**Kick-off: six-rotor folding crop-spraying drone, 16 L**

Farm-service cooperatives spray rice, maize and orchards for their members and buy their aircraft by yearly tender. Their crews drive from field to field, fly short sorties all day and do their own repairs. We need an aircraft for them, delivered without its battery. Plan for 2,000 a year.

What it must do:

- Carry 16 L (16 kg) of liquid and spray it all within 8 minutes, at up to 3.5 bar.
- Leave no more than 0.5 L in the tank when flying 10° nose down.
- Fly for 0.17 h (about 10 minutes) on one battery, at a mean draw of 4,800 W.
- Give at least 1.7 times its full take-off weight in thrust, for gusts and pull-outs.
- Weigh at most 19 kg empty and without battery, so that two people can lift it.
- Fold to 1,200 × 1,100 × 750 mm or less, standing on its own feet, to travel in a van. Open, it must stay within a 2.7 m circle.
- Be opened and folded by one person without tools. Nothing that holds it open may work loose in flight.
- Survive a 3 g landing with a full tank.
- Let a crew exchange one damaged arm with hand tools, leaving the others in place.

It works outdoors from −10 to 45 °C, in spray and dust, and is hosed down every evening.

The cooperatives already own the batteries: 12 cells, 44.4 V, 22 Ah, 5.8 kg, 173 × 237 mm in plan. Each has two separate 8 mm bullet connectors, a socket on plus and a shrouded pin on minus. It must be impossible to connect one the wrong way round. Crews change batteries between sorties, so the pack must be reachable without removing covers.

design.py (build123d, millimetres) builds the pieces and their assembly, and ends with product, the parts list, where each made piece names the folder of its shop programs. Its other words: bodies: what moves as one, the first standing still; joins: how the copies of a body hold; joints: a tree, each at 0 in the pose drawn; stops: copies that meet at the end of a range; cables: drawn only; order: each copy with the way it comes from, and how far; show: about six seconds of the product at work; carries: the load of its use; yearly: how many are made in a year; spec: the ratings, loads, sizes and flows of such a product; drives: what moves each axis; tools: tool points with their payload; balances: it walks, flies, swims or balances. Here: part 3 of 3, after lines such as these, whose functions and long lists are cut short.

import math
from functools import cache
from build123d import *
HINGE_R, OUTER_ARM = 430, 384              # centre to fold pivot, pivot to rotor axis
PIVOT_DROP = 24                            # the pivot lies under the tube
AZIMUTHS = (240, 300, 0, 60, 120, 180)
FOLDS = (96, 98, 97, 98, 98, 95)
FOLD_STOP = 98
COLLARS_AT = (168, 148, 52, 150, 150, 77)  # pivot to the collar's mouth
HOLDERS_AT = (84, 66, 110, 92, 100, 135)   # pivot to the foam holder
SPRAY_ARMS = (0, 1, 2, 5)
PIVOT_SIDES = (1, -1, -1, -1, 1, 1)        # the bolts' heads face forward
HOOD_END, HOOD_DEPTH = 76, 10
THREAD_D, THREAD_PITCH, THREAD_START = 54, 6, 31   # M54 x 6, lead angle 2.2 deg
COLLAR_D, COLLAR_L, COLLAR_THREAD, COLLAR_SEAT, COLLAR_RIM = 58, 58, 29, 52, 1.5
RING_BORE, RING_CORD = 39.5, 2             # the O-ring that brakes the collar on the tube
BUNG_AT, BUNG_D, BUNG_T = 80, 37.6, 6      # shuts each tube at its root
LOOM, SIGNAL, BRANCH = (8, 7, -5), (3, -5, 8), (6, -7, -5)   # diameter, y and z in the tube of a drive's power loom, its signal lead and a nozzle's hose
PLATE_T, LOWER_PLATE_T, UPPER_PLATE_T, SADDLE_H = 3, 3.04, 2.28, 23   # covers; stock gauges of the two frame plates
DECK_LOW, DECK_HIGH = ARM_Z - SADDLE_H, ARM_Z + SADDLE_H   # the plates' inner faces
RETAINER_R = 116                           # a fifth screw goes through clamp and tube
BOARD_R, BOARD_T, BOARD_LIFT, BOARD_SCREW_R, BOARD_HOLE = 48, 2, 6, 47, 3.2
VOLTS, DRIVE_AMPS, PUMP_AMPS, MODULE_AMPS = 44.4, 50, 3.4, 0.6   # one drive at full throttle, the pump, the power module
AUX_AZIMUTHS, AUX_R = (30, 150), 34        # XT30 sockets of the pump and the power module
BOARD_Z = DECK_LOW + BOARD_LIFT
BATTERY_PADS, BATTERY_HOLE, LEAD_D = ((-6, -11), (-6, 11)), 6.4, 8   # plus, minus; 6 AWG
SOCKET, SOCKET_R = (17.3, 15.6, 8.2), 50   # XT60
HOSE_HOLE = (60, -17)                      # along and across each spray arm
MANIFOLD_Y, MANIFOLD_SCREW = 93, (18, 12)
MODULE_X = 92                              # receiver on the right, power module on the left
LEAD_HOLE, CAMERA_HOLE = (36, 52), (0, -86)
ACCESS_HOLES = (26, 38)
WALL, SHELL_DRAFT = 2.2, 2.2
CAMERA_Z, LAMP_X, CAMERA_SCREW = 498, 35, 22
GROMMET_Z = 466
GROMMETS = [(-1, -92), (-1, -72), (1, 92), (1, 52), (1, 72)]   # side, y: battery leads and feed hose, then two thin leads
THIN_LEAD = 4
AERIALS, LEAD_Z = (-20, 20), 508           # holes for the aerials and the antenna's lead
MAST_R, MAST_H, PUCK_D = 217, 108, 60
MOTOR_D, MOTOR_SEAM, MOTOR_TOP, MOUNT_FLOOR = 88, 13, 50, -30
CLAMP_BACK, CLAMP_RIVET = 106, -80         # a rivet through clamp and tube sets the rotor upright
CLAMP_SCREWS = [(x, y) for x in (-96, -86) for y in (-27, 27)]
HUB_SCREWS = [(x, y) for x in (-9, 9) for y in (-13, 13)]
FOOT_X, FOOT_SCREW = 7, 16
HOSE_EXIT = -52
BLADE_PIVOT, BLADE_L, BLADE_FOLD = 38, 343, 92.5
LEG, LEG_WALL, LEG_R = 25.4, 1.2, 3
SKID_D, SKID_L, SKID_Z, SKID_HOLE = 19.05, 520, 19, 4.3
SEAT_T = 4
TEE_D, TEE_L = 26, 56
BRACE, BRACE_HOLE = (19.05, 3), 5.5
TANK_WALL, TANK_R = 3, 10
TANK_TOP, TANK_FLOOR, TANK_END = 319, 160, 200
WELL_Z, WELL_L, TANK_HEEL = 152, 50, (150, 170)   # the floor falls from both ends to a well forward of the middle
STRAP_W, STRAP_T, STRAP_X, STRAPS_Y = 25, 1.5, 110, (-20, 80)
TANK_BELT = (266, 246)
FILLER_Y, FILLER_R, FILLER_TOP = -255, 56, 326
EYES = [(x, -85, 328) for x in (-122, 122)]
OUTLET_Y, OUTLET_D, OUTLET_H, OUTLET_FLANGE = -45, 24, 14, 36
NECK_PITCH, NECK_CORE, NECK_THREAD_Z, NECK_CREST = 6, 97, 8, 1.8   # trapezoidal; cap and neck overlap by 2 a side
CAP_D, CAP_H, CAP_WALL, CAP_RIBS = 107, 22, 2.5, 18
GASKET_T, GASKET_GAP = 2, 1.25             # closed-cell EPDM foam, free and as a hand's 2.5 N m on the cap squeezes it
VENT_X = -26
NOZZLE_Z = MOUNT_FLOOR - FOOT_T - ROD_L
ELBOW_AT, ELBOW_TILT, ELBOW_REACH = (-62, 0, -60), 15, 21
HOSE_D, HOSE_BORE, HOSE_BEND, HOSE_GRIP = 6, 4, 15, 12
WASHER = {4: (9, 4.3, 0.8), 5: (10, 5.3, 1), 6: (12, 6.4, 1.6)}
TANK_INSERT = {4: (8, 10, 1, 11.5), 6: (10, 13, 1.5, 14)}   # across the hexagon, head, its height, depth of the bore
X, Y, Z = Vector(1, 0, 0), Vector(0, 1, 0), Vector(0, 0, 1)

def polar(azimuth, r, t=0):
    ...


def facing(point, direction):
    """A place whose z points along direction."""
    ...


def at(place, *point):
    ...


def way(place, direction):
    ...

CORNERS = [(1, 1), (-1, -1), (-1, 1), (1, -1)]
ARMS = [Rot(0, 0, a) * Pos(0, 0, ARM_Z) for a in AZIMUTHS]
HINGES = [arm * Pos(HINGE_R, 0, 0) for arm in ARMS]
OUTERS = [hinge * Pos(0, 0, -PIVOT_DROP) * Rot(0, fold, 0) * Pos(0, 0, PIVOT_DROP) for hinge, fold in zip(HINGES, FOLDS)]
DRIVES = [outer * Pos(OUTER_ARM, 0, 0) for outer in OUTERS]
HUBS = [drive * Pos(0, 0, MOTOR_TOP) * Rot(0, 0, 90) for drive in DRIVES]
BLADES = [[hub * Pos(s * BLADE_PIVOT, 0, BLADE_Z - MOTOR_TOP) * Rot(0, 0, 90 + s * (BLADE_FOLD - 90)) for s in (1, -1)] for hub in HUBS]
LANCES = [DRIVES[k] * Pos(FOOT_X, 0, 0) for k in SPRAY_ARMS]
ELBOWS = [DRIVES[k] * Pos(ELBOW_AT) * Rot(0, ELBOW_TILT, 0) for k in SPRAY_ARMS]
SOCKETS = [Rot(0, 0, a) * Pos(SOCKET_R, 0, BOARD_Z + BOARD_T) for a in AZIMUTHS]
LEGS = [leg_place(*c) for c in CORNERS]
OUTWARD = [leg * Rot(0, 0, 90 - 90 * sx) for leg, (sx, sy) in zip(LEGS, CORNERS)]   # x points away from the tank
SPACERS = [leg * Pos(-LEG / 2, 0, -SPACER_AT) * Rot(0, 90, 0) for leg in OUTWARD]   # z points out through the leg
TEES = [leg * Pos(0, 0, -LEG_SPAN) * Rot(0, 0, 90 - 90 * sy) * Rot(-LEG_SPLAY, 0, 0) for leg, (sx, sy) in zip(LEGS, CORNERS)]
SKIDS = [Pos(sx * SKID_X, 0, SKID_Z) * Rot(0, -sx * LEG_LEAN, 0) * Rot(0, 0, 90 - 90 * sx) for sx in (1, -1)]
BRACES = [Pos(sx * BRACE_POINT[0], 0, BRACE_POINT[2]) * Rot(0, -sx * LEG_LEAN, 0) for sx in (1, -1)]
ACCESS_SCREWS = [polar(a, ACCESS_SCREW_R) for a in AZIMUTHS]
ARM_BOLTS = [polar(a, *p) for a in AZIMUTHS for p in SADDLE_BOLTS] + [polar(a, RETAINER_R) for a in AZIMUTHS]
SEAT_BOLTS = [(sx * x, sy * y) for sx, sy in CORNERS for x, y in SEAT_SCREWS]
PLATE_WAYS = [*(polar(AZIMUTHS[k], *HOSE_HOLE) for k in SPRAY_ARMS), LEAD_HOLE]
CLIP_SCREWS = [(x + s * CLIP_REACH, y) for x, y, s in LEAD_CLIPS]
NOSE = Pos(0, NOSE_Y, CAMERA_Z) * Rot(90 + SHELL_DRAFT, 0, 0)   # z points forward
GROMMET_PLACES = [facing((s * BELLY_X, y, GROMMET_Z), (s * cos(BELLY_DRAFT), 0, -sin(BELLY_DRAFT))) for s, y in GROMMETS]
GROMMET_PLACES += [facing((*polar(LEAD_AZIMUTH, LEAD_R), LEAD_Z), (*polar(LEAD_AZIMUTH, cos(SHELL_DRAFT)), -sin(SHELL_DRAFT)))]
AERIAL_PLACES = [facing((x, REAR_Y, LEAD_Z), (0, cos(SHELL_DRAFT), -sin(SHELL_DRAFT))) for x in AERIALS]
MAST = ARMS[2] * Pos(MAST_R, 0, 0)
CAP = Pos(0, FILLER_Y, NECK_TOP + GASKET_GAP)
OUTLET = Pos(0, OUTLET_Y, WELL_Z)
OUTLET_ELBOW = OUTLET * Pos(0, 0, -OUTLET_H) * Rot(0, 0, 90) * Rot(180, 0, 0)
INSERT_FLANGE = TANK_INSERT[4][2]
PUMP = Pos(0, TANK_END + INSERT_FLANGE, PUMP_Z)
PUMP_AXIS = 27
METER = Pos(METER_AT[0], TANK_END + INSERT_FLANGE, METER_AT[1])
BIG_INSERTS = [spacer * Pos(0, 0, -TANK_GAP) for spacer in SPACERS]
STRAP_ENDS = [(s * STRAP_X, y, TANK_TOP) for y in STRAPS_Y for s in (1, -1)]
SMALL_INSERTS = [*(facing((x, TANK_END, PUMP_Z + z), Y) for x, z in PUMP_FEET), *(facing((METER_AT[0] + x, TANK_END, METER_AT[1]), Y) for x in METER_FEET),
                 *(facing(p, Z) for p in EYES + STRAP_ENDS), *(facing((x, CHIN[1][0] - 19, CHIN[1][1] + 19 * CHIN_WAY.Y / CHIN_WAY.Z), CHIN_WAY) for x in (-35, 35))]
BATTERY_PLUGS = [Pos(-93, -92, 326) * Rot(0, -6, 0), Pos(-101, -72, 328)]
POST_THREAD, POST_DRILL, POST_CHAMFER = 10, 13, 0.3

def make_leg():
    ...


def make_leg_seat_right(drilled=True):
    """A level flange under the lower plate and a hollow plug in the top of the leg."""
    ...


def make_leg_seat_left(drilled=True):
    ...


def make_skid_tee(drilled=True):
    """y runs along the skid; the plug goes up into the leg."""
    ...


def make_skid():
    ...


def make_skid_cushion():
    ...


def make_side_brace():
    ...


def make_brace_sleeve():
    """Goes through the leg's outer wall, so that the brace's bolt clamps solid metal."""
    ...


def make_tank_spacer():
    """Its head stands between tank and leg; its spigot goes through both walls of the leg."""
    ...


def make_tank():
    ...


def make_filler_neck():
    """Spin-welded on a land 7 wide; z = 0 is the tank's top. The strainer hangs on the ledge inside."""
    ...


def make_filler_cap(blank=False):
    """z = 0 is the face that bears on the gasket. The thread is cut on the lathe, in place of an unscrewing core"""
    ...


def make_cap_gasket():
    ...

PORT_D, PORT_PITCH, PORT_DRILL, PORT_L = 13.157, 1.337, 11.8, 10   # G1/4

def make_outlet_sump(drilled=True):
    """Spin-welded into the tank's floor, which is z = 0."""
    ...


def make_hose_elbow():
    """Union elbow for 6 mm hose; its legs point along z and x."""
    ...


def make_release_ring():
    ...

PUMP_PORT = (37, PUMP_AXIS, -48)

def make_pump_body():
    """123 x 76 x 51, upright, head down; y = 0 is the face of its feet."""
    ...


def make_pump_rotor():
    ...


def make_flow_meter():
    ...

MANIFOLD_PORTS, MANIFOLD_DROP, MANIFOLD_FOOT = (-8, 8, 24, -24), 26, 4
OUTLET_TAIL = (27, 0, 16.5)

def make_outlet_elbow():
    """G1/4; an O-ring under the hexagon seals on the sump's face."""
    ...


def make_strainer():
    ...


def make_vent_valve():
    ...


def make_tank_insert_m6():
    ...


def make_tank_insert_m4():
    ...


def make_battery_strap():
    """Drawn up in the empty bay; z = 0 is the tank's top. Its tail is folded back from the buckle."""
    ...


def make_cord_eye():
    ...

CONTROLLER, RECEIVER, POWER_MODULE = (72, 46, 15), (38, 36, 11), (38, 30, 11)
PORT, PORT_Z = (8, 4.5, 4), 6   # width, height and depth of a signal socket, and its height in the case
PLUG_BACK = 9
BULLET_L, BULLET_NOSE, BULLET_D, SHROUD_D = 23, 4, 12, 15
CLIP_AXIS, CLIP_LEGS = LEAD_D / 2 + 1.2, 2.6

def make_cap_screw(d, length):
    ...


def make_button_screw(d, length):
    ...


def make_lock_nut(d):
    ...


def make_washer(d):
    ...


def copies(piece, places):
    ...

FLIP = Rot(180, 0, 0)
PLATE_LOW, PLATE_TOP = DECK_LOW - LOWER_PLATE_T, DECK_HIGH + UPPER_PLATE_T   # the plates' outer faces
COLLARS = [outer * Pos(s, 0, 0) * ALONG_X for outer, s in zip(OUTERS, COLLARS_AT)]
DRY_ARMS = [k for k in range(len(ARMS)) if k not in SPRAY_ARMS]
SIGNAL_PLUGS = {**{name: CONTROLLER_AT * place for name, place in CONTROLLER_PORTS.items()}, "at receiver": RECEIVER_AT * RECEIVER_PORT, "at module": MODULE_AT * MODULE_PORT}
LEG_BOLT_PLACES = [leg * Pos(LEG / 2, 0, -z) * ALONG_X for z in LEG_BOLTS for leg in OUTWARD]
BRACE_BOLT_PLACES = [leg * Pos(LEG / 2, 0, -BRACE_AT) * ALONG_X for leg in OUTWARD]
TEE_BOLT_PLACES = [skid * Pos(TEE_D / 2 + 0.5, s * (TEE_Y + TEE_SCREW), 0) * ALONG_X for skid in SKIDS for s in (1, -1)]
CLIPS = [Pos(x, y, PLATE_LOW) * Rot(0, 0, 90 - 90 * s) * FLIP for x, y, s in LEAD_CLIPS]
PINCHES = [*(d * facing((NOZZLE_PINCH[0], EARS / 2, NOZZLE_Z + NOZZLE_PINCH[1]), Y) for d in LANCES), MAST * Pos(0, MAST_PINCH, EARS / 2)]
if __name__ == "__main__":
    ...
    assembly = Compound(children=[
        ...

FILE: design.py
        *copies(make_hose_elbow(), ELBOWS),  # Hose elbow
        *copies(make_release_ring(), [e * facing(v * (ELBOW_REACH - 2.5), v) for e in ELBOWS for v in (Z, X)]),  # Release ring
        *copies(make_leg_seat_right(), OUTWARD[:2]),  # Leg seat right
        *copies(make_leg_seat_left(), OUTWARD[2:]),  # Leg seat left
        *copies(make_button_screw(4, 10), [Pos(x, y, PLATE_LOW - SEAT_T) * FLIP for x, y in SEAT_BOLTS]),  # Seat screw
        *copies(make_leg(), OUTWARD),  # Leg
        *copies(make_button_screw(5, 35), LEG_BOLT_PLACES),  # Leg bolt
        *copies(make_button_screw(5, 40), BRACE_BOLT_PLACES),  # Brace bolt
        *copies(make_lock_nut(5), [p * Pos(0, 0, -LEG) * FLIP for p in LEG_BOLT_PLACES] + [p * Pos(0, 0, -LEG - BRACE[1]) * FLIP for p in BRACE_BOLT_PLACES]),  # Leg nut
        *copies(make_side_brace(), BRACES),  # Side brace
        *copies(make_brace_sleeve(), [p * FLIP for p in BRACE_BOLT_PLACES]),  # Brace sleeve
        *copies(make_skid_tee(), TEES),  # Skid tee
        *copies(make_skid(), SKIDS),  # Skid
        *copies(make_button_screw(4, 35), TEE_BOLT_PLACES),  # Skid bolt
        *copies(make_lock_nut(4), [p * Pos(0, 0, -TEE_D - 1) * FLIP for p in TEE_BOLT_PLACES]),  # Skid nut
        *copies(make_skid_cushion(), [skid * facing((0, s * (SKID_L / 2 + 8), 0), -s * Y) for skid in SKIDS for s in (1, -1)]),  # Skid cushion
        *copies(make_tank_spacer(), SPACERS),  # Tank spacer
        *copies(make_washer(6), [p * Pos(0, 0, LEG) for p in SPACERS]),  # Tank washer
        *copies(make_cap_screw(6, 45), [p * Pos(0, 0, LEG + WASHER[6][2]) for p in SPACERS]),  # Tank screw
        Pos(0, 0, 0) * make_tank(),  # Tank-1
        Pos(0, FILLER_Y, FILLER_TOP) * make_filler_neck(),  # Filler neck-1
        *copies(make_tank_insert_m6(), BIG_INSERTS),  # Tank insert M6
        *copies(make_tank_insert_m4(), SMALL_INSERTS),  # Tank insert M4
        *copies(make_cord_eye(), [Pos(x, y, z + INSERT_FLANGE) for x, y, z in EYES]),  # Cord eye
        *copies(make_battery_strap(), [Pos(0, y, TANK_TOP) for y in STRAPS_Y]),  # Battery strap
        *copies(make_washer(4), [Pos(x, y, z + INSERT_FLANGE + STRAP_T) for x, y, z in STRAP_ENDS]),  # Strap washer
        *copies(make_button_screw(4, 10), [Pos(x, y, z + INSERT_FLANGE + STRAP_T + WASHER[4][2]) for x, y, z in STRAP_ENDS]),  # Strap screw
        Pos(0, FILLER_Y, FILLER_TOP + TANK_WALL) * make_strainer(),  # Strainer-1
        CAP * Pos(0, 0, -GASKET_T) * make_cap_gasket(),  # Cap gasket-1
        CAP * make_filler_cap(),  # Filler cap-1
        CAP * Pos(VENT_X, 0, CAP_WALL) * make_vent_valve(),  # Vent valve-1
        OUTLET * make_outlet_sump(),  # Outlet sump-1
        OUTLET_ELBOW * make_outlet_elbow(),  # Outlet elbow-1
        PUMP * make_pump_body(),  # Pump body-1
        PUMP * Pos(0, PUMP_AXIS, 0) * make_pump_rotor(),  # Pump rotor-1
        METER * make_flow_meter(),  # Flow meter-1
        *copies(make_cap_screw(4, 16), [p * Pos(0, 0, INSERT_FLANGE + 5) for p in SMALL_INSERTS[:6]]),  # Pump screw
    ])


# ---- The product
def of(name, *numbers):
    return [f"{name}-{n}" for n in numbers]


def every(name, count):
    return of(name, *range(1, count + 1))


def share(name, k, each=1):
    """The copies of a piece that belong to arm k (from 0)."""
    return of(name, *range(k * each + 1, (k + 1) * each + 1))


def thread(male, d, pitch, start, end):
    return {"male": male, "d": d, "pitch": pitch, "from": list(start), "to": list(end)}


def made(name, material, finish, **more):
    return {name: {"folder": name.lower().replace(" ", "_"), "material": material, "finish": finish, **more}}


def bought(name, what, material, finish, grams, **more):
    return {name: {"bought": what, "material": material, "finish": finish, "grams": grams, **more}}


def standard(name, what, finish="stainless steel"):
    return {name: {"bought": what, "finish": finish}}


NYLON, LAMINATE, ALLOY, DIE_CAST = "PA6-GF30", "phenolic laminate", "aluminium 6061-T6", "aluminium A380"
CARBON_NYLON = "PA6-CF30"
BLACK, ANODISED, RED, NATURAL = "#1c1c1e plastic", "#1c1c1e anodised", "#d0021b plastic", "#ecebef plastic"
HOSE, SLEEVING = "#d8d2a0 plastic", "black rubber"
DRIVE_UNIT = "drive unit 8118, 100 KV brushless outrunner motor with sensorless 80 A controller, 44.4 V, IPX6"
PUMP_UNIT = "brushless diaphragm pump with sensorless motor, 44.4 V 150 W, 5 L/min, 3.5 bar, IP67, push-in ports 10 and 8 mm"
CAMERA_UNIT = "FPV camera with two LED lamps, 12 V 8 W"
NOZZLE_UNIT = "flat-fan spray nozzle 110-015 with mesh, anti-drip valve, rod collar and 6 mm push-in port"
ELBOW_UNIT = "push-in union elbow, 6 mm tube, 10 bar"
MAST_UNIT = "antenna mast with 4 mm stainless rod, tray and 40 mm tube clip"

PIECES = {
    **made("Lower plate", ALLOY, ANODISED), **made("Upper plate", ALLOY, ANODISED), **made("Access plate", LAMINATE, BLACK), **made("Belly plate", LAMINATE, BLACK),
    **made("Canopy", "ASA", RED), **made("Lower shell", "ASA", RED), **made("Arm boot", "rubber EPDM", "#2a2c33 rubber"),
    **made("Root saddle", DIE_CAST, "#1c1c1e paint"), **made("Arm bung", "rubber EPDM", "black rubber"),
    **made("Standoff", ALLOY, ANODISED, threads=[thread(False, 3, 0.5, (0, 0, z), (0, 0, z + s * POST_THREAD)) for z, s in ((0, 1), (2 * SADDLE_H, -1))]),
    **made("Power board", "FR4", "black"),
    **made("Hinge sleeve", NYLON, BLACK), **made("Hinge knuckle", NYLON, BLACK),
    **made("Lock collar", NYLON, BLACK, threads=[thread(False, THREAD_D, THREAD_PITCH, (0, 0, 0), (0, 0, COLLAR_THREAD))]),
    **made("Blade holder", "foam", "#262626 foam"),
    **made("Propeller hub", ALLOY, ANODISED), **made("Hub cap", ALLOY, ANODISED),
    **made("Propeller blade CCW", CARBON_NYLON, BLACK), **made("Propeller blade CW", CARBON_NYLON, BLACK),
    **made("Lance foot", NYLON, BLACK), **made("Lance rod", ALLOY, ANODISED),
    **made("Leg seat right", NYLON, BLACK), **made("Leg seat left", NYLON, BLACK), **made("Skid tee", NYLON, BLACK),
    **made("Leg", ALLOY, ANODISED), **made("Skid", ALLOY, ANODISED), **made("Side brace", ALLOY, ANODISED),
    **made("Brace sleeve", ALLOY, ANODISED), **made("Tank spacer", ALLOY, ANODISED), **made("Skid cushion", "foam", "#1e1e1e foam"),
    **made("Tank", "HDPE", NATURAL), **made("Filler neck", "HDPE", NATURAL), **made("Filler cap", "PP", "#1478dc plastic"),
    **made("Cap gasket", "foam", "#1e1e1e foam"),   # closed-cell EPDM
    **made("Outlet sump", "HDPE", NATURAL, threads=[thread(False, PORT_D, PORT_PITCH, (0, 0, -OUTLET_H), (0, 0, PORT_L - OUTLET_H))]),
    **bought("Inner arm tube", "carbon fibre tube 40 x 37 x 342, cut and drilled", "carbon fibre", "#2b2d31 plastic", 96),
    **bought("Outer arm tube", "carbon fibre tube 40 x 37 x 298, cut and drilled", "carbon fibre", "#2b2d31 plastic", 84),
    **bought("Drive housing", DRIVE_UNIT, "aluminium", ANODISED, 290,
             threads=[*(thread(False, 4, 0.7, (x, y, -0.6), (x, y, -6)) for x, y in CLAMP_SCREWS),
                      *(thread(False, 3, 0.5, (FOOT_X, s * FOOT_SCREW, MOUNT_FLOOR), (FOOT_X, s * FOOT_SCREW, MOUNT_FLOOR + 7)) for s in (1, -1))]),
    **bought("Drive guard", DRIVE_UNIT, "nylon", BLACK, 18), **bought("Drive lamp", DRIVE_UNIT, "PC", "clear", 7),
    **bought("Speed controller", DRIVE_UNIT, "FR4", "#1d3b24 plastic", 70), **bought("Motor stator", DRIVE_UNIT, "steel", "steel", 270),
    **bought("Motor windings", DRIVE_UNIT, "copper", "copper", 60),
    **bought("Motor rotor", DRIVE_UNIT, "aluminium", ANODISED, 235, threads=[thread(False, 3, 0.5, (-y, x, MOTOR_TOP), (-y, x, MOTOR_TOP - 6)) for x, y in HUB_SCREWS]),
    **bought("Motor bearing outer ring", DRIVE_UNIT, "steel", "steel", 6), **bought("Motor bearing inner ring", DRIVE_UNIT, "steel", "steel", 4),   # 6901
    **bought("Motor shaft washer", DRIVE_UNIT, "stainless steel", "stainless steel", 0.3), **bought("Motor circlip", DRIVE_UNIT, "stainless spring steel 301", "stainless steel", 0.5),
    **bought("Nozzle body", NOZZLE_UNIT, "pom", BLACK, 30), **bought("Nozzle cap", NOZZLE_UNIT, "pom", "#0f7a4d plastic", 8),
    **bought("Hose elbow", ELBOW_UNIT, "pbt", BLACK, 6), **bought("Release ring", ELBOW_UNIT, "pom", "#2b3aa8 plastic", 0.3),
    **bought("Lance hose", "polyurethane hose 6 x 4, 205 long", "TPU", HOSE, 3.8, flexible=True),
    **bought("Outlet elbow", "push-in elbow G1/4, 10 mm tube, swivelling, 10 bar", "pbt", BLACK, 24, threads=[thread(True, PORT_D, PORT_PITCH, (0, 0, 0), (0, 0, -7))]),
    **bought("Pump body", PUMP_UNIT, "nylon", BLACK, 298), **bought("Pump rotor", PUMP_UNIT, "steel", "steel", 90),
    **bought("Flow meter", "turbine flow meter sensor, 5 V, 0.3 to 6 L/min, 8 mm push-in ports", "pom", BLACK, 38),
    **bought("Hose manifold", "push-in manifold, 8 mm to 4 x 6 mm, 10 bar", "pbt", BLACK, 32),
    **bought("Strainer", "filler strainer basket 78 x 40, 40 mesh", "stainless steel", "stainless steel", 18),
    **bought("Vent valve", "tank breather valve for an 8 mm hole", "silicone", "#dfe8f2 plastic", 2, flexible=True),
    **{name: entry for d, grams in ((6, 8), (4, 4.5)) for name, entry in
       bought(f"Tank insert M{d}", f"blind moulded-in insert M{d}, hexagon body with flange", "stainless steel", "stainless steel", grams,
              threads=[thread(False, d, {4: 0.7, 6: 1}[d], (0, 0, TANK_INSERT[d][2]), (0, 0, -TANK_INSERT[d][3]))]).items()},
    **bought("Battery strap", "polyester webbing strap 25 x 550 with cam buckle and eyelets", "webbing", "#dcdcde fabric", 32),
    **bought("Sleeve rivet", "stainless blind rivet 4 x 10, dome, grip 4.5 to 6.5", "stainless steel", "stainless steel", 1.5, set=True),
    **bought("Drive rivet", "stainless blind rivet 4 x 10, dome, grip 4.5 to 6.5", "stainless steel", "stainless steel", 1.5, set=True),
    **bought("Keel rivet", "stainless blind rivet 3.2 x 10, countersunk, grip 4.5 to 6.5", "stainless steel", "stainless steel", 0.8, set=True),
    **bought("Blade spring", "disc spring DIN 2093 C, 16 x 8.2 x 0.4, 154 N, stainless", "stainless spring steel 301", "stainless steel", 0.47, flexible=True),
    **bought("Blade shim", "shim ring 8 x 14 x 0.5, stainless, DIN 988", "stainless steel", "stainless steel", 0.4),
    **bought("Blade bush", "wrapped bronze bush 8 x 10 x 10, PTFE-lined, ISO 3547", "bronze", "bronze", 2.2),
    **bought("Signal plug", "keyed latching signal plug, 1.25 mm pitch", "nylon", "white plastic", 0.3),
    **bought("Blanking plug", "blanking plug for a 6 mm hole", "nylon", BLACK, 0.35),
    **bought("Cord eye", "eye screw M4 x 10", "stainless steel", "blackened steel", 3, threads=[thread(True, 4, 0.7, (0, 0, 0), (0, 0, -10))]),
    **bought("Camera module", CAMERA_UNIT, "ABS", "#24262e plastic", 62, threads=[thread(False, 3, 0.5, (s * CAMERA_SCREW, 6, 0), (s * CAMERA_SCREW, 6, 8)) for s in (1, -1)]),
    **bought("Camera lens", CAMERA_UNIT, "glass", "#3a4048 plastic", 2), **bought("Headlamp", CAMERA_UNIT, "PC", "#f4ecc4 plastic", 2),
    **bought("Flight controller", "flight controller with inertial unit and barometer, 5 V 3 W", "aluminium", "aluminium", 87),
    **bought("Receiver", "radio and video receiver, 12 V 4 W", "ABS", "#34373d plastic", 32),
    **bought("Power module", "power module, 60 V in, 12 V 3 A and 5 V 3 A out, fused", "aluminium", ANODISED, 45),
    **bought("Aerial", "rubber whip aerial antenna, 2.4 GHz, push-in base", "rubber", "black rubber", 2, flexible=True),
    **bought("Antenna mast", MAST_UNIT, "nylon", BLACK, 8), **bought("Mast rod", MAST_UNIT, "stainless steel", "blackened steel", 8), **bought("Mast tray", MAST_UNIT, "nylon", BLACK, 4),
    **bought("Satellite receiver", "satellite receiver antenna with compass, 5 V 0.5 W", "ABS", "#f6d9dc plastic", 45),
    **bought("Drive socket", "XT60PW-F socket, 60 A", "nylon", "#f0b400 plastic", 4), **bought("Drive plug", "XT60 plug, 60 A", "nylon", "#f0b400 plastic", 4),
    **bought("Drive fuse", "surface-mount fuse 60 A, 75 V DC", "FR4", "white plastic", 0.7),
    **bought("Battery plug red", "anti-spark bullet plug, male, shrouded, 8 mm, 200 A, 400 A for 10 s", "nylon", "#e0141e plastic", 14),
    **bought("Battery plug black", "bullet plug, female, 8 mm, 200 A, 400 A for 10 s", "nylon", BLACK, 14),
    **bought("Grommet", "push-in cable grommet with a cone, hole 12, bore 8", "rubber", "black rubber", 0.95, flexible=True),
    **bought("Lead grommet", "push-in cable grommet with a cone, hole 12, bore 4", "rubber", "black rubber", 1.2, flexible=True),
    **bought("Plate grommet", "push-in cable grommet with a cone, hole 12, bore 9.5", "rubber", "black rubber", 0.7, flexible=True),
    **bought("Lead clip", "nylon P-clip 8 mm, 10 wide, M4, black", "pa6", BLACK, 0.8),
    **bought("Blade washer", "ptfe washer M8, 8.4 x 16 x 1.6", "ptfe", "black plastic", 0.5),
    **bought("Board spacer", "aluminium round spacer M3 x 6, threaded, outside 6", "aluminium", "plain aluminium", 0.36, threads=[thread(False, 3, 0.5, (0, 0, 0), (0, 0, BOARD_LIFT))]),
    **standard("Collar cushion ring", f"ORING {RING_BORE}x{RING_CORD}", "black rubber"), **standard("Blade pin", "ISO2338 8x22"), **standard("Sealing washer", "NYLON M3", "black plastic"),

    **standard("Press nut M4", "CLINCH M4"), **standard("Press nut M3", "CLINCH M3"), **standard("Strap screw", "ISO7380 M4x10"), **standard("Strap washer", "ISO7089 M4"),
    **standard("Belly insert", "INSERT M3x4", "brass"), **standard("Belly screw", "ISO7380 M3x8"), **standard("Pivot washer", "ISO7089 M5"),
    **standard("Lead clip screw", "ISO7380 M4x10"), **standard("Lead clip washer", "ISO7089 M4"), **standard("Pinch screw", "ISO7380 M3x16"), **standard("Pinch nut", "ISO10511 M3"),
    **standard("Root clamp screw", "ISO4762 M4x55"), **standard("Access plate screw", "ISO7380 M3x8"), **standard("Canopy screw", "ISO7380 M3x12"),
    **standard("Standoff screw", "ISO7380 M3x12"), **standard("Board screw", "ISO7380 M3x16"), **standard("Board nut", "ISO10511 M3"),
    **standard("Manifold screw", "ISO7380 M3x10"), **standard("Camera screw", "ISO7380 M3x8"),
    **standard("Pivot bolt", "ISO7380 M5x60"), **standard("Pivot nut", "ISO7040 M5"),
    **standard("Drive clamp screw", "ISO4762 M4x10"), **standard("Hub screw", "ISO4762 M3x12"), **standard("Hub cap screw", "ISO4762 M4x16"),
    **standard("Lance screw", "ISO7380 M3x10"), **standard("Seat screw", "ISO7380 M4x10"), **standard("Leg bolt", "ISO7380 M5x35"),
    **standard("Brace bolt", "ISO7380 M5x40"), **standard("Leg nut", "ISO7040 M5"), **standard("Skid bolt", "ISO7380 M4x35"), **standard("Skid nut", "ISO10511 M4"),
    **standard("Tank washer", "ISO7089 M6"), **standard("Tank screw", "ISO4762 M6x45"), **standard("Pump screw", "ISO4762 M4x16"),
}

ARM_NUMBERS = range(len(AZIMUTHS))
LANCE_PIECES = [("Lance foot", 1), ("Lance screw", 2), ("Lance rod", 1), ("Nozzle body", 1), ("Nozzle cap", 1), ("Pinch screw", 1), ("Pinch nut", 1),
                ("Lance hose", 1), ("Hose elbow", 1), ("Release ring", 2)]
DRIVE_PIECES = [("Drive housing", 1), ("Drive guard", 1), ("Drive lamp", 1), ("Speed controller", 1), ("Motor stator", 1), ("Motor windings", 2)]
ROTOR_PIECES = [("Motor rotor", 1), ("Motor bearing inner ring", 2), ("Motor shaft washer", 1), ("Motor circlip", 1)]
HUB_PIECES = [("Propeller hub", 1), ("Hub screw", 4), ("Blade pin", 2), ("Blade spring", 2), ("Blade shim", 2), ("Blade washer", 2), ("Hub cap", 1), ("Hub cap screw", 2)]
COLLAR_LOCKED = HOOD_END - COLLAR_SEAT           # the neck meets the hood
COLLAR_FREE = OUTER_ARM - CLAMP_BACK - COLLAR_L  # the neck meets the drive's clamp
COLLAR_TURNS = 5
HOLDER_OFF, BLADE_OUT = 400, 20                  # the blades leave the foam, then it is pulled off


def shares(pieces, k):
    return [name for piece, each in pieces for name in share(piece, k, each)]


def blades(k):
    return share("Propeller blade " + ("CW" if k % 2 else "CCW"), k // 2, 2)


def joint(name, kind, on, place, axis, **more):
    return {"name": name, "type": kind, "on": on, "moves": name.replace("fold", "arm"), "at": at(place, 0, 0, 0), "axis": way(place, axis), **more}


bodies = {"frame": [], "pump": ["Pump rotor-1"], "filler cap": ["Filler cap-1", "Vent valve-1", "Cap gasket-1"]}
joints = [joint("pump", "hinge", "frame", PUMP * Pos(0, PUMP_AXIS, 0), Z),
          joint("filler cap", "screw", "frame", CAP, Z, pitch=NECK_PITCH, range=[0, 1260], comes_out=True)]
drives = [{"joint": "pump", "by": ["Pump body-1", "Pump rotor-1"], "rated": 0.25, "peak": 0.45, "speed": 18000}]
stops, joins = [], []
for k in ARM_NUMBERS:
    n, outer = k + 1, OUTERS[k]
    lance = shares(LANCE_PIECES, SPRAY_ARMS.index(k)) if k in SPRAY_ARMS else []
    bodies[f"arm {n}"] = lance + shares([*DRIVE_PIECES, ("Hinge knuckle", 1), ("Outer arm tube", 1), ("Keel rivet", 2), ("Drive rivet", 1), ("Motor bearing outer ring", 2), ("Drive clamp screw", 4)], k)
    bodies[f"rotor {n}"] = shares([*HUB_PIECES, *ROTOR_PIECES], k)
    bodies[f"collar {n}"] = [f"Lock collar-{n}", f"Collar cushion ring-{n}"]
    bodies[f"holder {n}"] = [f"Blade holder-{n}"]
    level_arm = {f"fold {n}": -FOLDS[k]}
    clear = {f"collar {n}.slide": HOOD_END + 4 - COLLARS_AT[k]} if COLLARS_AT[k] < HOOD_END else {}
    # The arm swings free until the collar locks it level; the collar slides, then screws its last five turns: one turn-slide
    joints += [joint(f"fold {n}", "hinge", "frame", HINGES[k] * Pos(0, 0, -PIVOT_DROP), Y, range=[-FOLDS[k], FOLD_STOP - FOLDS[k]], holds_by="hand", **({"after": clear} if clear else {})),
               joint(f"holder {n}", "slide", f"arm {n}", outer * Pos(HOLDERS_AT[k], 0, 0), Z, range=[0, HOLDER_OFF], loose=True,
                     after={f"blade {n}a": BLADE_OUT, f"blade {n}b": BLADE_OUT}),
               joint(f"collar {n}", "turn-slide", f"arm {n}", COLLARS[k], Z, range=[COLLAR_LOCKED - COLLARS_AT[k], COLLAR_FREE - COLLARS_AT[k]], after=level_arm,
                     holds_by=[f"Collar cushion ring-{n}", f"Outer arm tube-{n}"]),
               joint(f"rotor {n}", "hinge", f"arm {n}", HUBS[k], Z, after={**level_arm, f"blade {n}a": BLADE_FOLD, f"blade {n}b": BLADE_FOLD})]
    for letter, name, bush, shim, place, s in zip("ab", blades(k), share("Blade bush", k, 2), share("Blade shim", k, 2), BLADES[k], (1, -1)):
        bodies[f"blade {n}{letter}"] = [name, bush]
        joins.append([bush, name, "press"])
        joints.append(joint(f"blade {n}{letter}", "hinge", f"rotor {n}", place, -s * Z, range=[0, 2 * BLADE_FOLD], holds_by=[shim, name], after=level_arm))
        stops += [{"joint": f"blade {n}{letter}", "at": end, "between": [name, f"Propeller hub-{n}"]} for end in (0, 2 * BLADE_FOLD)]
    # It hovers on 6.4 kgf at 3,170 rpm and 2.1 N m; a full pack gives 12.3 kgf at 4,400 rpm and 4.1 N m, 1.9 times the take-off weight.
    drives.append({"joint": f"rotor {n}", "by": [f"Motor stator-{n}", f"Motor rotor-{n}"], "rated": 3, "peak": 5.6, "speed": 26400})
    stops += [{"joint": f"fold {n}", "at": -FOLDS[k], "between": [f"Outer arm tube-{n}", f"Hinge sleeve-{n}"]},
              {"joint": f"fold {n}", "at": FOLD_STOP - FOLDS[k], "between": [f"Hinge knuckle-{n}", f"Hinge sleeve-{n}"]}]
    joins += [[f"Hinge sleeve-{n}", f"Inner arm tube-{n}", "glue"], [f"Hinge knuckle-{n}", f"Outer arm tube-{n}", "glue"],
              [f"Drive housing-{n}", f"Outer arm tube-{n}", "clamp"], [f"Collar cushion ring-{n}", f"Lock collar-{n}", "press"],
              [f"Drive socket-{n}", "Power board-1", "solder"], [f"Drive fuse-{n}", "Power board-1", "solder"], [f"Drive plug-{n}", f"Drive socket-{n}", "press"],   # held by its sprung pins
              *([pin, f"Propeller hub-{n}", "press"] for pin in share("Blade pin", k, 2)), [f"Arm bung-{n}", f"Inner arm tube-{n}", "press"],
              *([rivet, f"Inner arm tube-{n}", "stake"] for rivet in share("Sleeve rivet", k, 4)),
              *([rivet, f"Outer arm tube-{n}", "stake"] for rivet in [*share("Keel rivet", k, 2), f"Drive rivet-{n}"])]
for n in range(1, 5):
    joins += [[f"Lance rod-{n}", f"Lance foot-{n}", "glue"], [f"Nozzle body-{n}", f"Lance rod-{n}", "clamp"], [f"Skid cushion-{n}", f"Skid-{(n + 1) // 2}", "press"],
              *([f"Lance hose-{n}", f"{fitting}-{n}", "press"] for fitting in ("Hose elbow", "Nozzle body")),   # push-in collets
              *([name, f"Hose elbow-{n}", "press"] for name in share("Release ring", n - 1, 2)),   # snapped in by the fitting's maker
              [f"Nozzle cap-{n}", f"Nozzle body-{n}", "press"],   # a quarter-turn bayonet
              [f"Belly insert-{n}", "Lower shell-1", "press"]]   # heat-set
M4_NUTS = every("Press nut M4", len(ARM_BOLTS + SEAT_BOLTS + CLIP_SCREWS))
ARM_NUTS, LOWER_NUTS = M4_NUTS[:len(ARM_BOLTS)], M4_NUTS[len(ARM_BOLTS):] + of("Press nut M3", 7, 8)
joins += [*([name, "Lower plate-1", "press"] for name in ARM_NUTS + LOWER_NUTS),
          *([name, "Upper plate-1", "press"] for name in every("Press nut M3", len(ACCESS_SCREWS))),
          *([f"Blanking plug-{i + 1}", f"Arm bung-{k + 1}", "press"] for i, k in enumerate(DRY_ARMS)),
          *([name, {"at receiver": "Receiver-1", "at module": "Power module-1"}.get(lead, "Flight controller-1"), "press"]
            for name, lead in zip(every("Signal plug", len(SIGNAL_PLUGS)), SIGNAL_PLUGS)),   # latched
          *([name, "Lower shell-1", "snap"] for name in every("Grommet", 3) + every("Lead grommet", 3) + every("Aerial", len(AERIALS))),
          *([name, "Lower plate-1", "snap"] for name in every("Plate grommet", len(PLATE_WAYS))), ["Lead grommet-4", "Upper plate-1", "snap"],
          ["Flight controller-1", "Access plate-1", "glue"], ["Receiver-1", "Upper plate-1", "glue"],
          ["Power module-1", "Upper plate-1", "glue"], ["Satellite receiver-1", "Mast tray-1", "glue"],   # these four on adhesive foam pads
          ["Filler neck-1", "Tank-1", "weld"], ["Outlet sump-1", "Tank-1", "weld"],   # spin-welded
          ["Antenna mast-1", "Inner arm tube-3", "clamp"], ["Mast rod-1", "Antenna mast-1", "press"], ["Vent valve-1", "Filler cap-1", "snap"], ["Cap gasket-1", "Filler cap-1", "press"], ["Strainer-1", "Filler neck-1", "rests"]]


# ---- Order of assembly
def put(names, direction=Z, travel=40, **more):
    return {"put": [names] if isinstance(names, str) else names, "from": list(direction), "travel": travel, **more}


def first(*names):
    return {"put": list(names)}


def each(name, places, start=1, travel=50):
    """Fasteners that come in along their own z."""
    return [put(f"{name}-{start + i}", way(place, Z), travel) for i, place in enumerate(places)]


def pinch_steps(i):
    return [put(f"Pinch screw-{i + 1}", way(PINCHES[i], Z), 15), put(f"Pinch nut-{i + 1}", way(PINCHES[i], -Z), 8)]


def arm_steps(k):
    """Each arm is built on the bench with its lines in it, then slid through its boot to the depth stop of its clamp; it comes out the same way."""
    n, arm, out = k + 1, ARMS[k], lambda v: way(OUTERS[k], v)
    rivets, side = share("Sleeve rivet", k, 4), Y * PIVOT_SIDES[k]
    unit = shares([*DRIVE_PIECES, *ROTOR_PIECES, ("Motor bearing outer ring", 2)], k)
    outer = [first(f"Outer arm tube-{n}"), put(f"Hinge knuckle-{n}", out(-X), 60), put(share("Keel rivet", k, 2), out(-Z), 15),
             put(f"@collar {n}", out(X), 290), put(f"Blade holder-{n}", out(Z), 80), put(unit, out(X), 45), put(f"Drive rivet-{n}", out(Z), 15), put(share("Drive clamp screw", k, 4), out(Z), 15)]
    if k in SPRAY_ARMS:
        m = SPRAY_ARMS.index(k)
        outer += [put(f"Lance foot-{m + 1}", out(-Z), 30), put(share("Lance screw", m, 2), out(-Z), 45), put(f"Lance rod-{m + 1}", out(-Z), 40),
                  {"put": [f"Lance hose-{m + 1}"], "in_place": "threaded"}, put([f"Nozzle body-{m + 1}", f"Nozzle cap-{m + 1}"], out(-Z), 16), *pinch_steps(m),
                  put([f"Hose elbow-{m + 1}", *share("Release ring", m, 2)], way(ELBOWS[m], -X), 20)]
    outer += [put(f"@hub {n}", out(Z), 20), put(share("Hub screw", k, 4), out(Z), 25), *(put(share(name, k, 2), out(Z), 20) for name in ("Blade spring", "Blade shim")),
              *(put(f"@blade {n}{letter}", out(Z), 30, turn={"at": at(place, 0, 0, 0), "axis": out(-s * Z), "angle": BLADE_OUT}) for letter, place, s in zip("ab", BLADES[k], (1, -1))),
              put(share("Blade washer", k, 2), out(Z), 20), put(f"Hub cap-{n}", out(Z), 20), put(share("Hub cap screw", k, 2), out(Z), 20)]
    mast = [put(["Antenna mast-1", "Mast rod-1", "Mast tray-1"], way(arm, -X), 160), *pinch_steps(len(SPRAY_ARMS)), put("Satellite receiver-1")] if arm is ARMS[2] else []
    blank = [put(f"Blanking plug-{DRY_ARMS.index(k) + 1}", way(arm, -X), 15)] if k in DRY_ARMS else []
    whole = [first(f"Inner arm tube-{n}"), put(f"Hinge sleeve-{n}", way(arm, X), 70), put(rivets[0::2], way(arm, Y), 15), put(rivets[1::2], way(arm, -Y), 15), *mast,
             {"put": [f"@outer arm {n}"], "path": [[0, 0, -15], list(way(arm, 380 * X))]},
             put(f"Pivot washer-{2 * n - 1}", out(side), 10), put(f"Pivot bolt-{n}", out(side), 65), put(f"Pivot washer-{2 * n}", out(-side), 20), put(f"Pivot nut-{n}", out(-side), 20),
             put(f"Arm bung-{n}", way(arm, -X), 15), *blank]
    return [{"group": f"collar {n}", "steps": [first(f"Lock collar-{n}"), put(f"Collar cushion ring-{n}", out(X), 10)]},
            {"group": f"hub {n}", "steps": [first(f"Propeller hub-{n}"), put(share("Blade pin", k, 2), out(Z), 20)]},
            *({"group": f"blade {n}{letter}", "steps": [first(name), put(bush, out(Z), 12)]} for letter, name, bush in zip("ab", blades(k), share("Blade bush", k, 2))),
            {"group": f"outer arm {n}", "steps": outer}, {"group": f"whole arm {n}", "steps": whole}, put(f"@whole arm {n}", way(arm, X), 380)]


def leg_steps(i):
    n, leg = i + 1, OUTWARD[i]
    seat = f"Leg seat {'right' if i < 2 else 'left'}-{i % 2 + 1}"
    return [put(seat, -Z, 30), {"put": share("Seat screw", i, 4)[:2], "path": [[0, 0, -30], [0, 20 * CORNERS[i][1], -10]]}, put(share("Seat screw", i, 4)[2:], -Z, 60),
            {"group": f"leg {n}", "steps": [first(f"Leg-{n}"), put(f"Tank spacer-{n}", way(leg, -X), 30), put(f"Brace sleeve-{n}", way(leg, X), 30),
                                            put(f"Skid tee-{n}", way(leg, -Z), 40), put(f"Leg bolt-{n + 4}", way(leg, X), 40), put(f"Leg nut-{n + 4}", way(leg, -X), 15)]},
            put(f"@leg {n}", way(leg, -Z), 40), put(f"Leg bolt-{n}", way(leg, X), 40), put(f"Leg nut-{n}", way(leg, -X), 15)]


CLAMP_BOLTS = every("Root clamp screw", len(ARM_BOLTS))
TANK_INSERTS = every("Tank insert M6", len(BIG_INSERTS)) + every("Tank insert M4", len(SMALL_INSERTS))
order = [first("Lower plate-1"), put(LOWER_NUTS, Z, 8), put(ARM_NUTS, -Z, 8), put(every("Plate grommet", len(PLATE_WAYS)), Z, 10),
         put(every("Board screw", 3), -Z, 20), put(every("Board spacer", 3), Z, 20),
         {"group": "power board", "steps": [first("Power board-1"), put(every("Drive socket", 6), Z, 15), put(every("Drive fuse", 6), Z, 15)]},
         put("@power board", Z, 20), put(every("Board nut", 3), Z, 15),
         put(every("Standoff", 6), Z, 20), put(of("Standoff screw", 5, 6), -Z, 15), put(every("Root saddle", 6), Z, 30), put(of("Root saddle", *range(7, 13)), Z, 30),
         {"group": "upper plate", "steps": [first("Upper plate-1"), put(every("Press nut M3", 6), -Z, 8), put("Lead grommet-4", Z, 10)]},
         put("@upper plate", Z, 30), put(CLAMP_BOLTS[:-len(ARMS)], Z, 60),   # left slack until the arms are in
         put("Hose manifold-1", -Z, 20), put(every("Manifold screw", 2), -Z, 40),
         *(put(every(name, 2), -Z, 15) for name in ("Lead clip", "Lead clip washer", "Lead clip screw")),
         {"group": "lower shell", "steps": [first("Lower shell-1"), put(every("Belly insert", 4), -Z, 10), *each("Grommet", GROMMET_PLACES[:3], travel=10),
                                            *each("Lead grommet", GROMMET_PLACES[3:], travel=10), *each("Aerial", AERIAL_PLACES, travel=10),
                                            put(["Camera module-1", "Camera lens-1", *every("Headlamp", 2)], way(NOSE, Z), 20), put(every("Camera screw", 2), way(NOSE, -Z), 12)]},
         put("@lower shell", -Z, 70), put(every("Standoff screw", 4), -Z, 15), put(every("Arm boot", 6), Z, 60),
         *(step for i in range(4) for step in leg_steps(i)),
         put("Side brace-1", way(OUTWARD[0], -X), 15), put("Side brace-2", way(OUTWARD[1], -X), 15),
         *each("Brace bolt", BRACE_BOLT_PLACES, travel=45), *each("Leg nut", [p * FLIP for p in BRACE_BOLT_PLACES], 9, 15),
         put(every("Skid", 2), -Y, 440), *each("Skid bolt", TEE_BOLT_PLACES, travel=40), *each("Skid nut", [p * FLIP for p in TEE_BOLT_PLACES], travel=15),
         put(of("Skid cushion", 1, 3), Y, 90), put(of("Skid cushion", 2, 4), -Y, 90),
         {"group": "cap", "steps": [first("Filler cap-1"), put("Vent valve-1", Z, 10), put("Cap gasket-1", -Z, 25)]},
         {"group": "tank", "steps": [first("Tank-1", *TANK_INSERTS), put("Filler neck-1", Z, 10), put(every("Cord eye", 2), Z, 14),
                                     put(every("Battery strap", 2), Z, 20), put(every("Strap washer", 4), Z, 10), put(every("Strap screw", 4), Z, 15),
                                     put("Outlet sump-1", -Z, 10), put("Outlet elbow-1", -Z, 12), put(["Pump body-1", "Pump rotor-1"], Y, 20), put("Flow meter-1", Y, 20),
                                     put(every("Pump screw", 6), Y, 20), put("Strainer-1", Z, 70), put("@cap", Z, 24, lead=NECK_PITCH, at=at(CAP, 0, 0, 0))]},
         put("@tank", Y, 600), *each("Tank washer", SPACERS, travel=10), *each("Tank screw", SPACERS),
         *(step for k in ARM_NUMBERS for step in arm_steps(k)), put(CLAMP_BOLTS[-len(ARMS):], Z, 60),
         # through the hatch and the belly, each arm's loom goes to the board, and its hose and the tank's to the manifold
         *({"put": [f"Drive plug-{k + 1}"], "path": [list(way(ARMS[k], move)) for move in (8 * X, 14 * Z, -30 * X, 60 * Z)]} for k in ARM_NUMBERS),
         put("Belly plate-1", -Z, 15), put(every("Belly screw", 4), -Z, 15),
         put("Access plate-1", Z, 20), put(every("Access plate screw", 6), Z, 12), put("Flight controller-1", Z, 20), put(["Receiver-1", "Power module-1"], Z, 20),
         *each("Signal plug", SIGNAL_PLUGS.values(), travel=8),
         put("Canopy-1", Z, 60), put(every("Sealing washer", 6), Z, 30), put(every("Canopy screw", 6), Z, 30), put(["Battery plug red-1", "Battery plug black-1"], Z, 20)]


# ---- Cables and hoses
# 44.4 V: a 12-cell 22 Ah pack, strapped in the tank's bay for flight, by two 6 AWG silicone leads and 8 mm plugs to the coated power board.
#   The red plug is male and the black one female, so the pack, with a socket on plus and a shrouded pin on minus, connects one way only.
#   115 A in hover warms the leads by 40 K; 304 A at full throttle, for 10 s at most, by 25 K more. The plugs bear 200 A, and 400 A for 10 s.
#   The pack has its own cell protection.
#   Each drive has a 60 A fuse on the board, so a short stops only its own arm; each controller limits its draw to 50 A.
#   Each drive's controller: 12 AWG loom from its XT60, 18.5 A in hover, 50 A at full throttle; throttle by its signal lead from the flight controller.
#   Pump, with its own controller: 3.4 A from an XT30 of the board, fused at 7 A; its throttle lead runs in the flow meter's sleeve, and on from there.
#   Power module: 0.6 A from the other XT30, fused at 3 A.
# 12 V 3 A from the power module, through the flight controller: camera, lamps and receiver.  5 V 3 A from it: flight controller, satellite receiver and flow meter.
# There is no wired stop: the pilot disarms by radio and pulls the red plug.
def spot(body, place, point, direction=X):
    return [body, at(place, *point), way(place, Vector(direction).normalized())]


def fixed(*pairs):
    return [spot("frame", Pos(), point, direction) for point, direction in pairs]


def cable(d, finish, *through):
    return {"d": d, "finish": finish, "through": [point for run in through for point in run]}


def down_the_arm(k, line):
    """Through the bung, past the retaining screw, and low round the pivot. The fold takes up 28 mm; each line lies in a loose half turn in both tubes, which gives them."""
    body, (d, y, z) = f"arm {k + 1}", line
    low = z if d > THIN_LEAD else 1

    def winding(on, place, *stations):
        return [spot(on, place * Pos(x, 0, 0) * Rot(turn, 0, 0), (0, 1.4 * y, 1.4 * z), (1, -rate * z, rate * y)) for x, turn, rate in stations]

    return [*(spot("frame", ARMS[k], (x, y, z)) for x in (BUNG_AT, BUNG_AT + BUNG_T, RETAINER_R + 8)), *winding("frame", ARMS[k], (190, 70, 0.02), (245, 140, 0), (300, 70, -0.02)),
            spot("frame", HINGES[k], (-70, y, low)), spot("frame", HINGES[k], (-8, y, low)), spot(body, OUTERS[k], (8, y, low)), spot(body, OUTERS[k], (75, y, z)),
            *winding(body, OUTERS[k], (130, 70, 0.02), (180, 140, 0), (230, 70, -0.02)), spot(body, DRIVES[k], (-100, y, z))]


def plugged(lead, sense=1):
    return [spot("frame", SIGNAL_PLUGS[lead], (0, 0, PORT[2]), Z * sense)]


def through_grommet(i, sense):
    place = GROMMET_PLACES[i]
    return [spot("frame", place, (0, 0, -1), Z * sense)]


def down_the_leg(x, y):
    """Close under the lower shell, then behind the rear right leg."""
    return [*fixed(((100 + x, 86 + y, GROMMET_Z + 2), (1, 0.25, -0.2))), *(spot("frame", LEGS[0], (x, y, -s), -Z) for s in (62, 150))]


def backwards(run):
    return [[body, point, tuple(-v for v in direction)] for body, point, direction in run[::-1]]


CONTROLLER_Z = PLATE_TOP + PLATE_T + PORT_Z
cables = []
for k in ARM_NUMBERS:
    body, lead = f"arm {k + 1}", f"drive {k + 1}"
    x, y, _ = SIGNAL_PLUGS[lead].position
    hole = (math.copysign(ACCESS_HOLES[0], x) + (x - math.copysign(24, x)) / 2, math.copysign(ACCESS_HOLES[1], y), DECK_HIGH)
    cables += [cable(LOOM[0], SLEEVING, [spot("frame", SOCKETS[k], (PLUG_BACK, 0, SOCKET[2] / 2), (1, 0.3, 0.3))], down_the_arm(k, LOOM), [spot(body, DRIVES[k], (-50, 8, -4)), spot(body, DRIVES[k], (-22, 8, -12))]),
               cable(SIGNAL[0], "white plastic", plugged(lead), fixed((hole, -Z)), down_the_arm(k, SIGNAL), [spot(body, DRIVES[k], (-50, -6, 3)), spot(body, DRIVES[k], (-22, -8, -12))])]
for m, k in enumerate(SPRAY_ARMS):
    body, hole = f"arm {k + 1}", Vector(*polar(AZIMUTHS[k], *HOSE_HOLE), PLATE_LOW)
    start, outward = Vector(MANIFOLD_PORTS[m], MANIFOLD_Y - 20, PLATE_LOW - MANIFOLD_DROP), Vector(hole.X, hole.Y, 0).normalized()
    cables.append(cable(HOSE_D, HOSE, fixed((start, -Y), (hole - outward * 22 - Z * 13, outward + Z * 0.3), (hole + Z, Z + outward * 0.25)),
                        down_the_arm(k, BRANCH), [spot(body, DRIVES[k], (-72, -4, 1)), spot(body, DRIVES[k], (HOSE_EXIT, 0, -16), -Z), spot(body, ELBOWS[m], (0, 0, ELBOW_REACH), -Z)]))
for i, (colour, pad, clip, plug) in enumerate(zip(("#e0141e rubber", "black rubber"), BATTERY_PADS, CLIPS, BATTERY_PLUGS)):
    y, (clip_x, clip_y, clip_z) = GROMMETS[i][1], at(clip, 0, 0, CLIP_AXIS)
    dip = ((pad[0] + clip_x) / 2, pad[1] - 23, clip_z - 6)
    cables.append(cable(LEAD_D, colour, fixed(((*pad, BOARD_Z), -Z), (dip, (0.01 * (clip_x - pad[0]), -1, 0)), *(((clip_x, clip_y + s * 5, clip_z), -Y) for s in (1, -1))), through_grommet(i, 1),
                        fixed(((plug.position.X + 13, y, 425), (-0.5, 0, -1))), [spot("frame", plug, (0, 0, BULLET_L), -Z)]))
METER_PORT = 29
AUX_SOCKETS = [polar(a, AUX_R) for a in AUX_AZIMUTHS]
SOCKET_TOP = BOARD_Z + BOARD_T
cables += [
    cable(10, HOSE, [spot("frame", OUTLET_ELBOW, OUTLET_TAIL)], fixed(((-18, 75, 142), (-0.25, 1, 0.1)), ((-72, 175, 160), (-0.2, 1, 0.6))), [spot("frame", PUMP, (-PUMP_PORT[0], *PUMP_PORT[1:]))]),
    cable(8, HOSE, [spot("frame", PUMP, PUMP_PORT)], fixed(((109, 288, 184), (0.8, 0.1, -0.6)), ((130, 275, 159), (0.3, -0.8, -0.6)), ((126, 242, 149), (-0.5, -0.9, 0.1))),
          [spot("frame", METER, (0, 14, -METER_PORT), Z)]),
    cable(8, HOSE, [spot("frame", METER, (0, 14, METER_PORT), Z)], fixed(((128, 214, 290), X), ((176, 160, 300), (0.1, -1, 0.4))), backwards(down_the_leg(-3, 18)), through_grommet(2, -1),
          fixed(((34, MANIFOLD_Y, PLATE_LOW - MANIFOLD_DROP), -X))),
    cable(THIN_LEAD, SLEEVING, fixed(((*AUX_SOCKETS[0], SOCKET_TOP), Z), ((33, 35, 524), Y), ((LEAD_HOLE[0], LEAD_HOLE[1] - 2, DECK_LOW), -Z)), through_grommet(3, 1),
          down_the_leg(4, 16), fixed(((172, 172, 298), (-0.3, 1, -0.2)), ((110, 228, 300), -X)), [spot("frame", PUMP, (24, PUMP_AXIS, 50), -X)]),
    cable(THIN_LEAD, SLEEVING, [spot("frame", METER, (16, 14, 0))], fixed(((160, 190, 270), (0.5, -0.7, 0.6)), ((181, 150, 305), (0, -1, 0.8))), backwards(down_the_leg(9, 15)),
          through_grommet(4, -1), fixed(((LEAD_HOLE[0], LEAD_HOLE[1] + 2, DECK_LOW), Z), ((25, 43, DECK_HIGH), Z)), plugged("spray", -1)),
    cable(2, SLEEVING, [spot("frame", METER, (-16, 14, 0), -X), spot("frame", PUMP, (24, PUMP_AXIS, 12), -X)]),
    cable(4, SLEEVING, fixed(((*AUX_SOCKETS[1], SOCKET_TOP), Z), ((-30, 40, DECK_HIGH), Z), ((-50, 30, CONTROLLER_Z + 1), (-1, -1, 0)), ((POWER_MODULE[0] / 2 - MODULE_X, 7, PLATE_TOP + 7), -X))),
    cable(3, SLEEVING, plugged("at receiver"), plugged("receiver", -1)), cable(3, SLEEVING, plugged("at module"), plugged("power", -1)),
    cable(3, SLEEVING, [spot("frame", NOSE, (0, 6, 0), -Z)], fixed(((7, -112, 512), Y), *(((*CAMERA_HOLE, z), Z) for z in (DECK_HIGH - 3, PLATE_TOP + 2)), ((0, -60, CONTROLLER_Z + 2), Y)), plugged("camera", -1)),
    cable(THIN_LEAD, SLEEVING, [spot("frame", MAST, (14, -25, MAST_H + 7), (0.3, -1, 0.3)), spot("frame", MAST, (14, -36, MAST_H - 4), -Z), spot("frame", MAST, (13, 5, 50), (0, 0.6, -1)),
                        spot("frame", MAST, (-10, 30, 6), (-0.6, 0.6, -1)), spot("frame", MAST, (-36, 68, -22), (-1, 0.6, 0))],   # a drip loop
          through_grommet(5, -1), fixed(((*polar(30, 70), 522), polar(20, -1)), ((21, 39, DECK_HIGH), (-0.3, 0, 1))), plugged("satellite", -1)),
    *(cable(2, SLEEVING, fixed(((MODULE_X + x / 5, RECEIVER[1] / 2, PLATE_TOP + 6), Y), ((55 + x / 2, 85, PLATE_TOP + 6), (-1, 1, 0)), ((x, 130, 535), -Z)),
            [spot("frame", place, (0, 0, -WALL - 3), Z)]) for x, place in zip(AERIALS, AERIAL_PLACES)),
    # elastic cords over the battery's front end
    *(cable(4, "black rubber", fixed(((-122, -85, 336.5), (0.4, s, 0)), ((-60, y, z), X), ((60, y, TANK_TOP + 2), X), ((122, -85, 336.5), (0.4, -s, 0)))) for s, y, z in ((1, -50, 332), (-1, -165, 322)))]


def all_arms(values):
    return {name: value for k in ARM_NUMBERS for name, value in values(k, k + 1).items()}


product = {
    "name": "Six-rotor folding crop-spraying drone, 16 L",
    "yearly": 2000,
    "pieces": PIECES, "bodies": bodies, "joins": joins, "joints": joints, "stops": stops, "drives": drives, "cables": cables, "order": order,
    "balances": True,   # it flies
    "tools": [{"on": "Tank-1", "at": [0, OUTLET_Y + WELL_L / 2, WELL_Z], "payload_kg": 16}],
    "carries": [{"on": ["Tank-1"], "newtons": 215}],   # 16 L and the battery
    "show": [{"move": all_arms(lambda k, n: {f"blade {n}a": BLADE_OUT, f"blade {n}b": BLADE_OUT}), "seconds": 0.4},
             {"move": {**all_arms(lambda k, n: {f"holder {n}": HOLDER_OFF}), "collar 3.slide": HOOD_END + 4 - COLLARS_AT[2]}, "seconds": 0.6},
             {"move": all_arms(lambda k, n: {f"fold {n}": -FOLDS[k]}), "seconds": 1.5},
             {"move": all_arms(lambda k, n: {f"collar {n}.slide": COLLAR_LOCKED - COLLARS_AT[k], f"collar {n}.turn": -360 * COLLAR_TURNS}), "seconds": 0.8},
             {"move": all_arms(lambda k, n: {f"blade {n}a": BLADE_FOLD, f"blade {n}b": BLADE_FOLD}), "seconds": 1},
             {"move": {**all_arms(lambda k, n: {f"rotor {n}": -1440 if k % 2 else 1440}), "pump": 2880}, "light": True, "seconds": 2.5, "steady": True}],
    "spec": {"grams": 15400, "volts": VOLTS, "watts": 4800, "run_hours": 0.17, "use": "outdoor, wet", "celsius": [-10, 45],
             "flows": [{"of": "water", "bar": 0.1, "in": [0, 0, TANK_BELT[1]], "out": at(OUTLET_ELBOW, OUTLET_TAIL[0] - 2, *OUTLET_TAIL[1:]), "bore": 6},
                       {"of": "water", "bar": 3.5, "in": at(ELBOWS[0], 0, 0, ELBOW_REACH - 9), "out": at(LANCES[0], 0, 0, NOZZLE_Z - 60), "bore": 3}]},
}
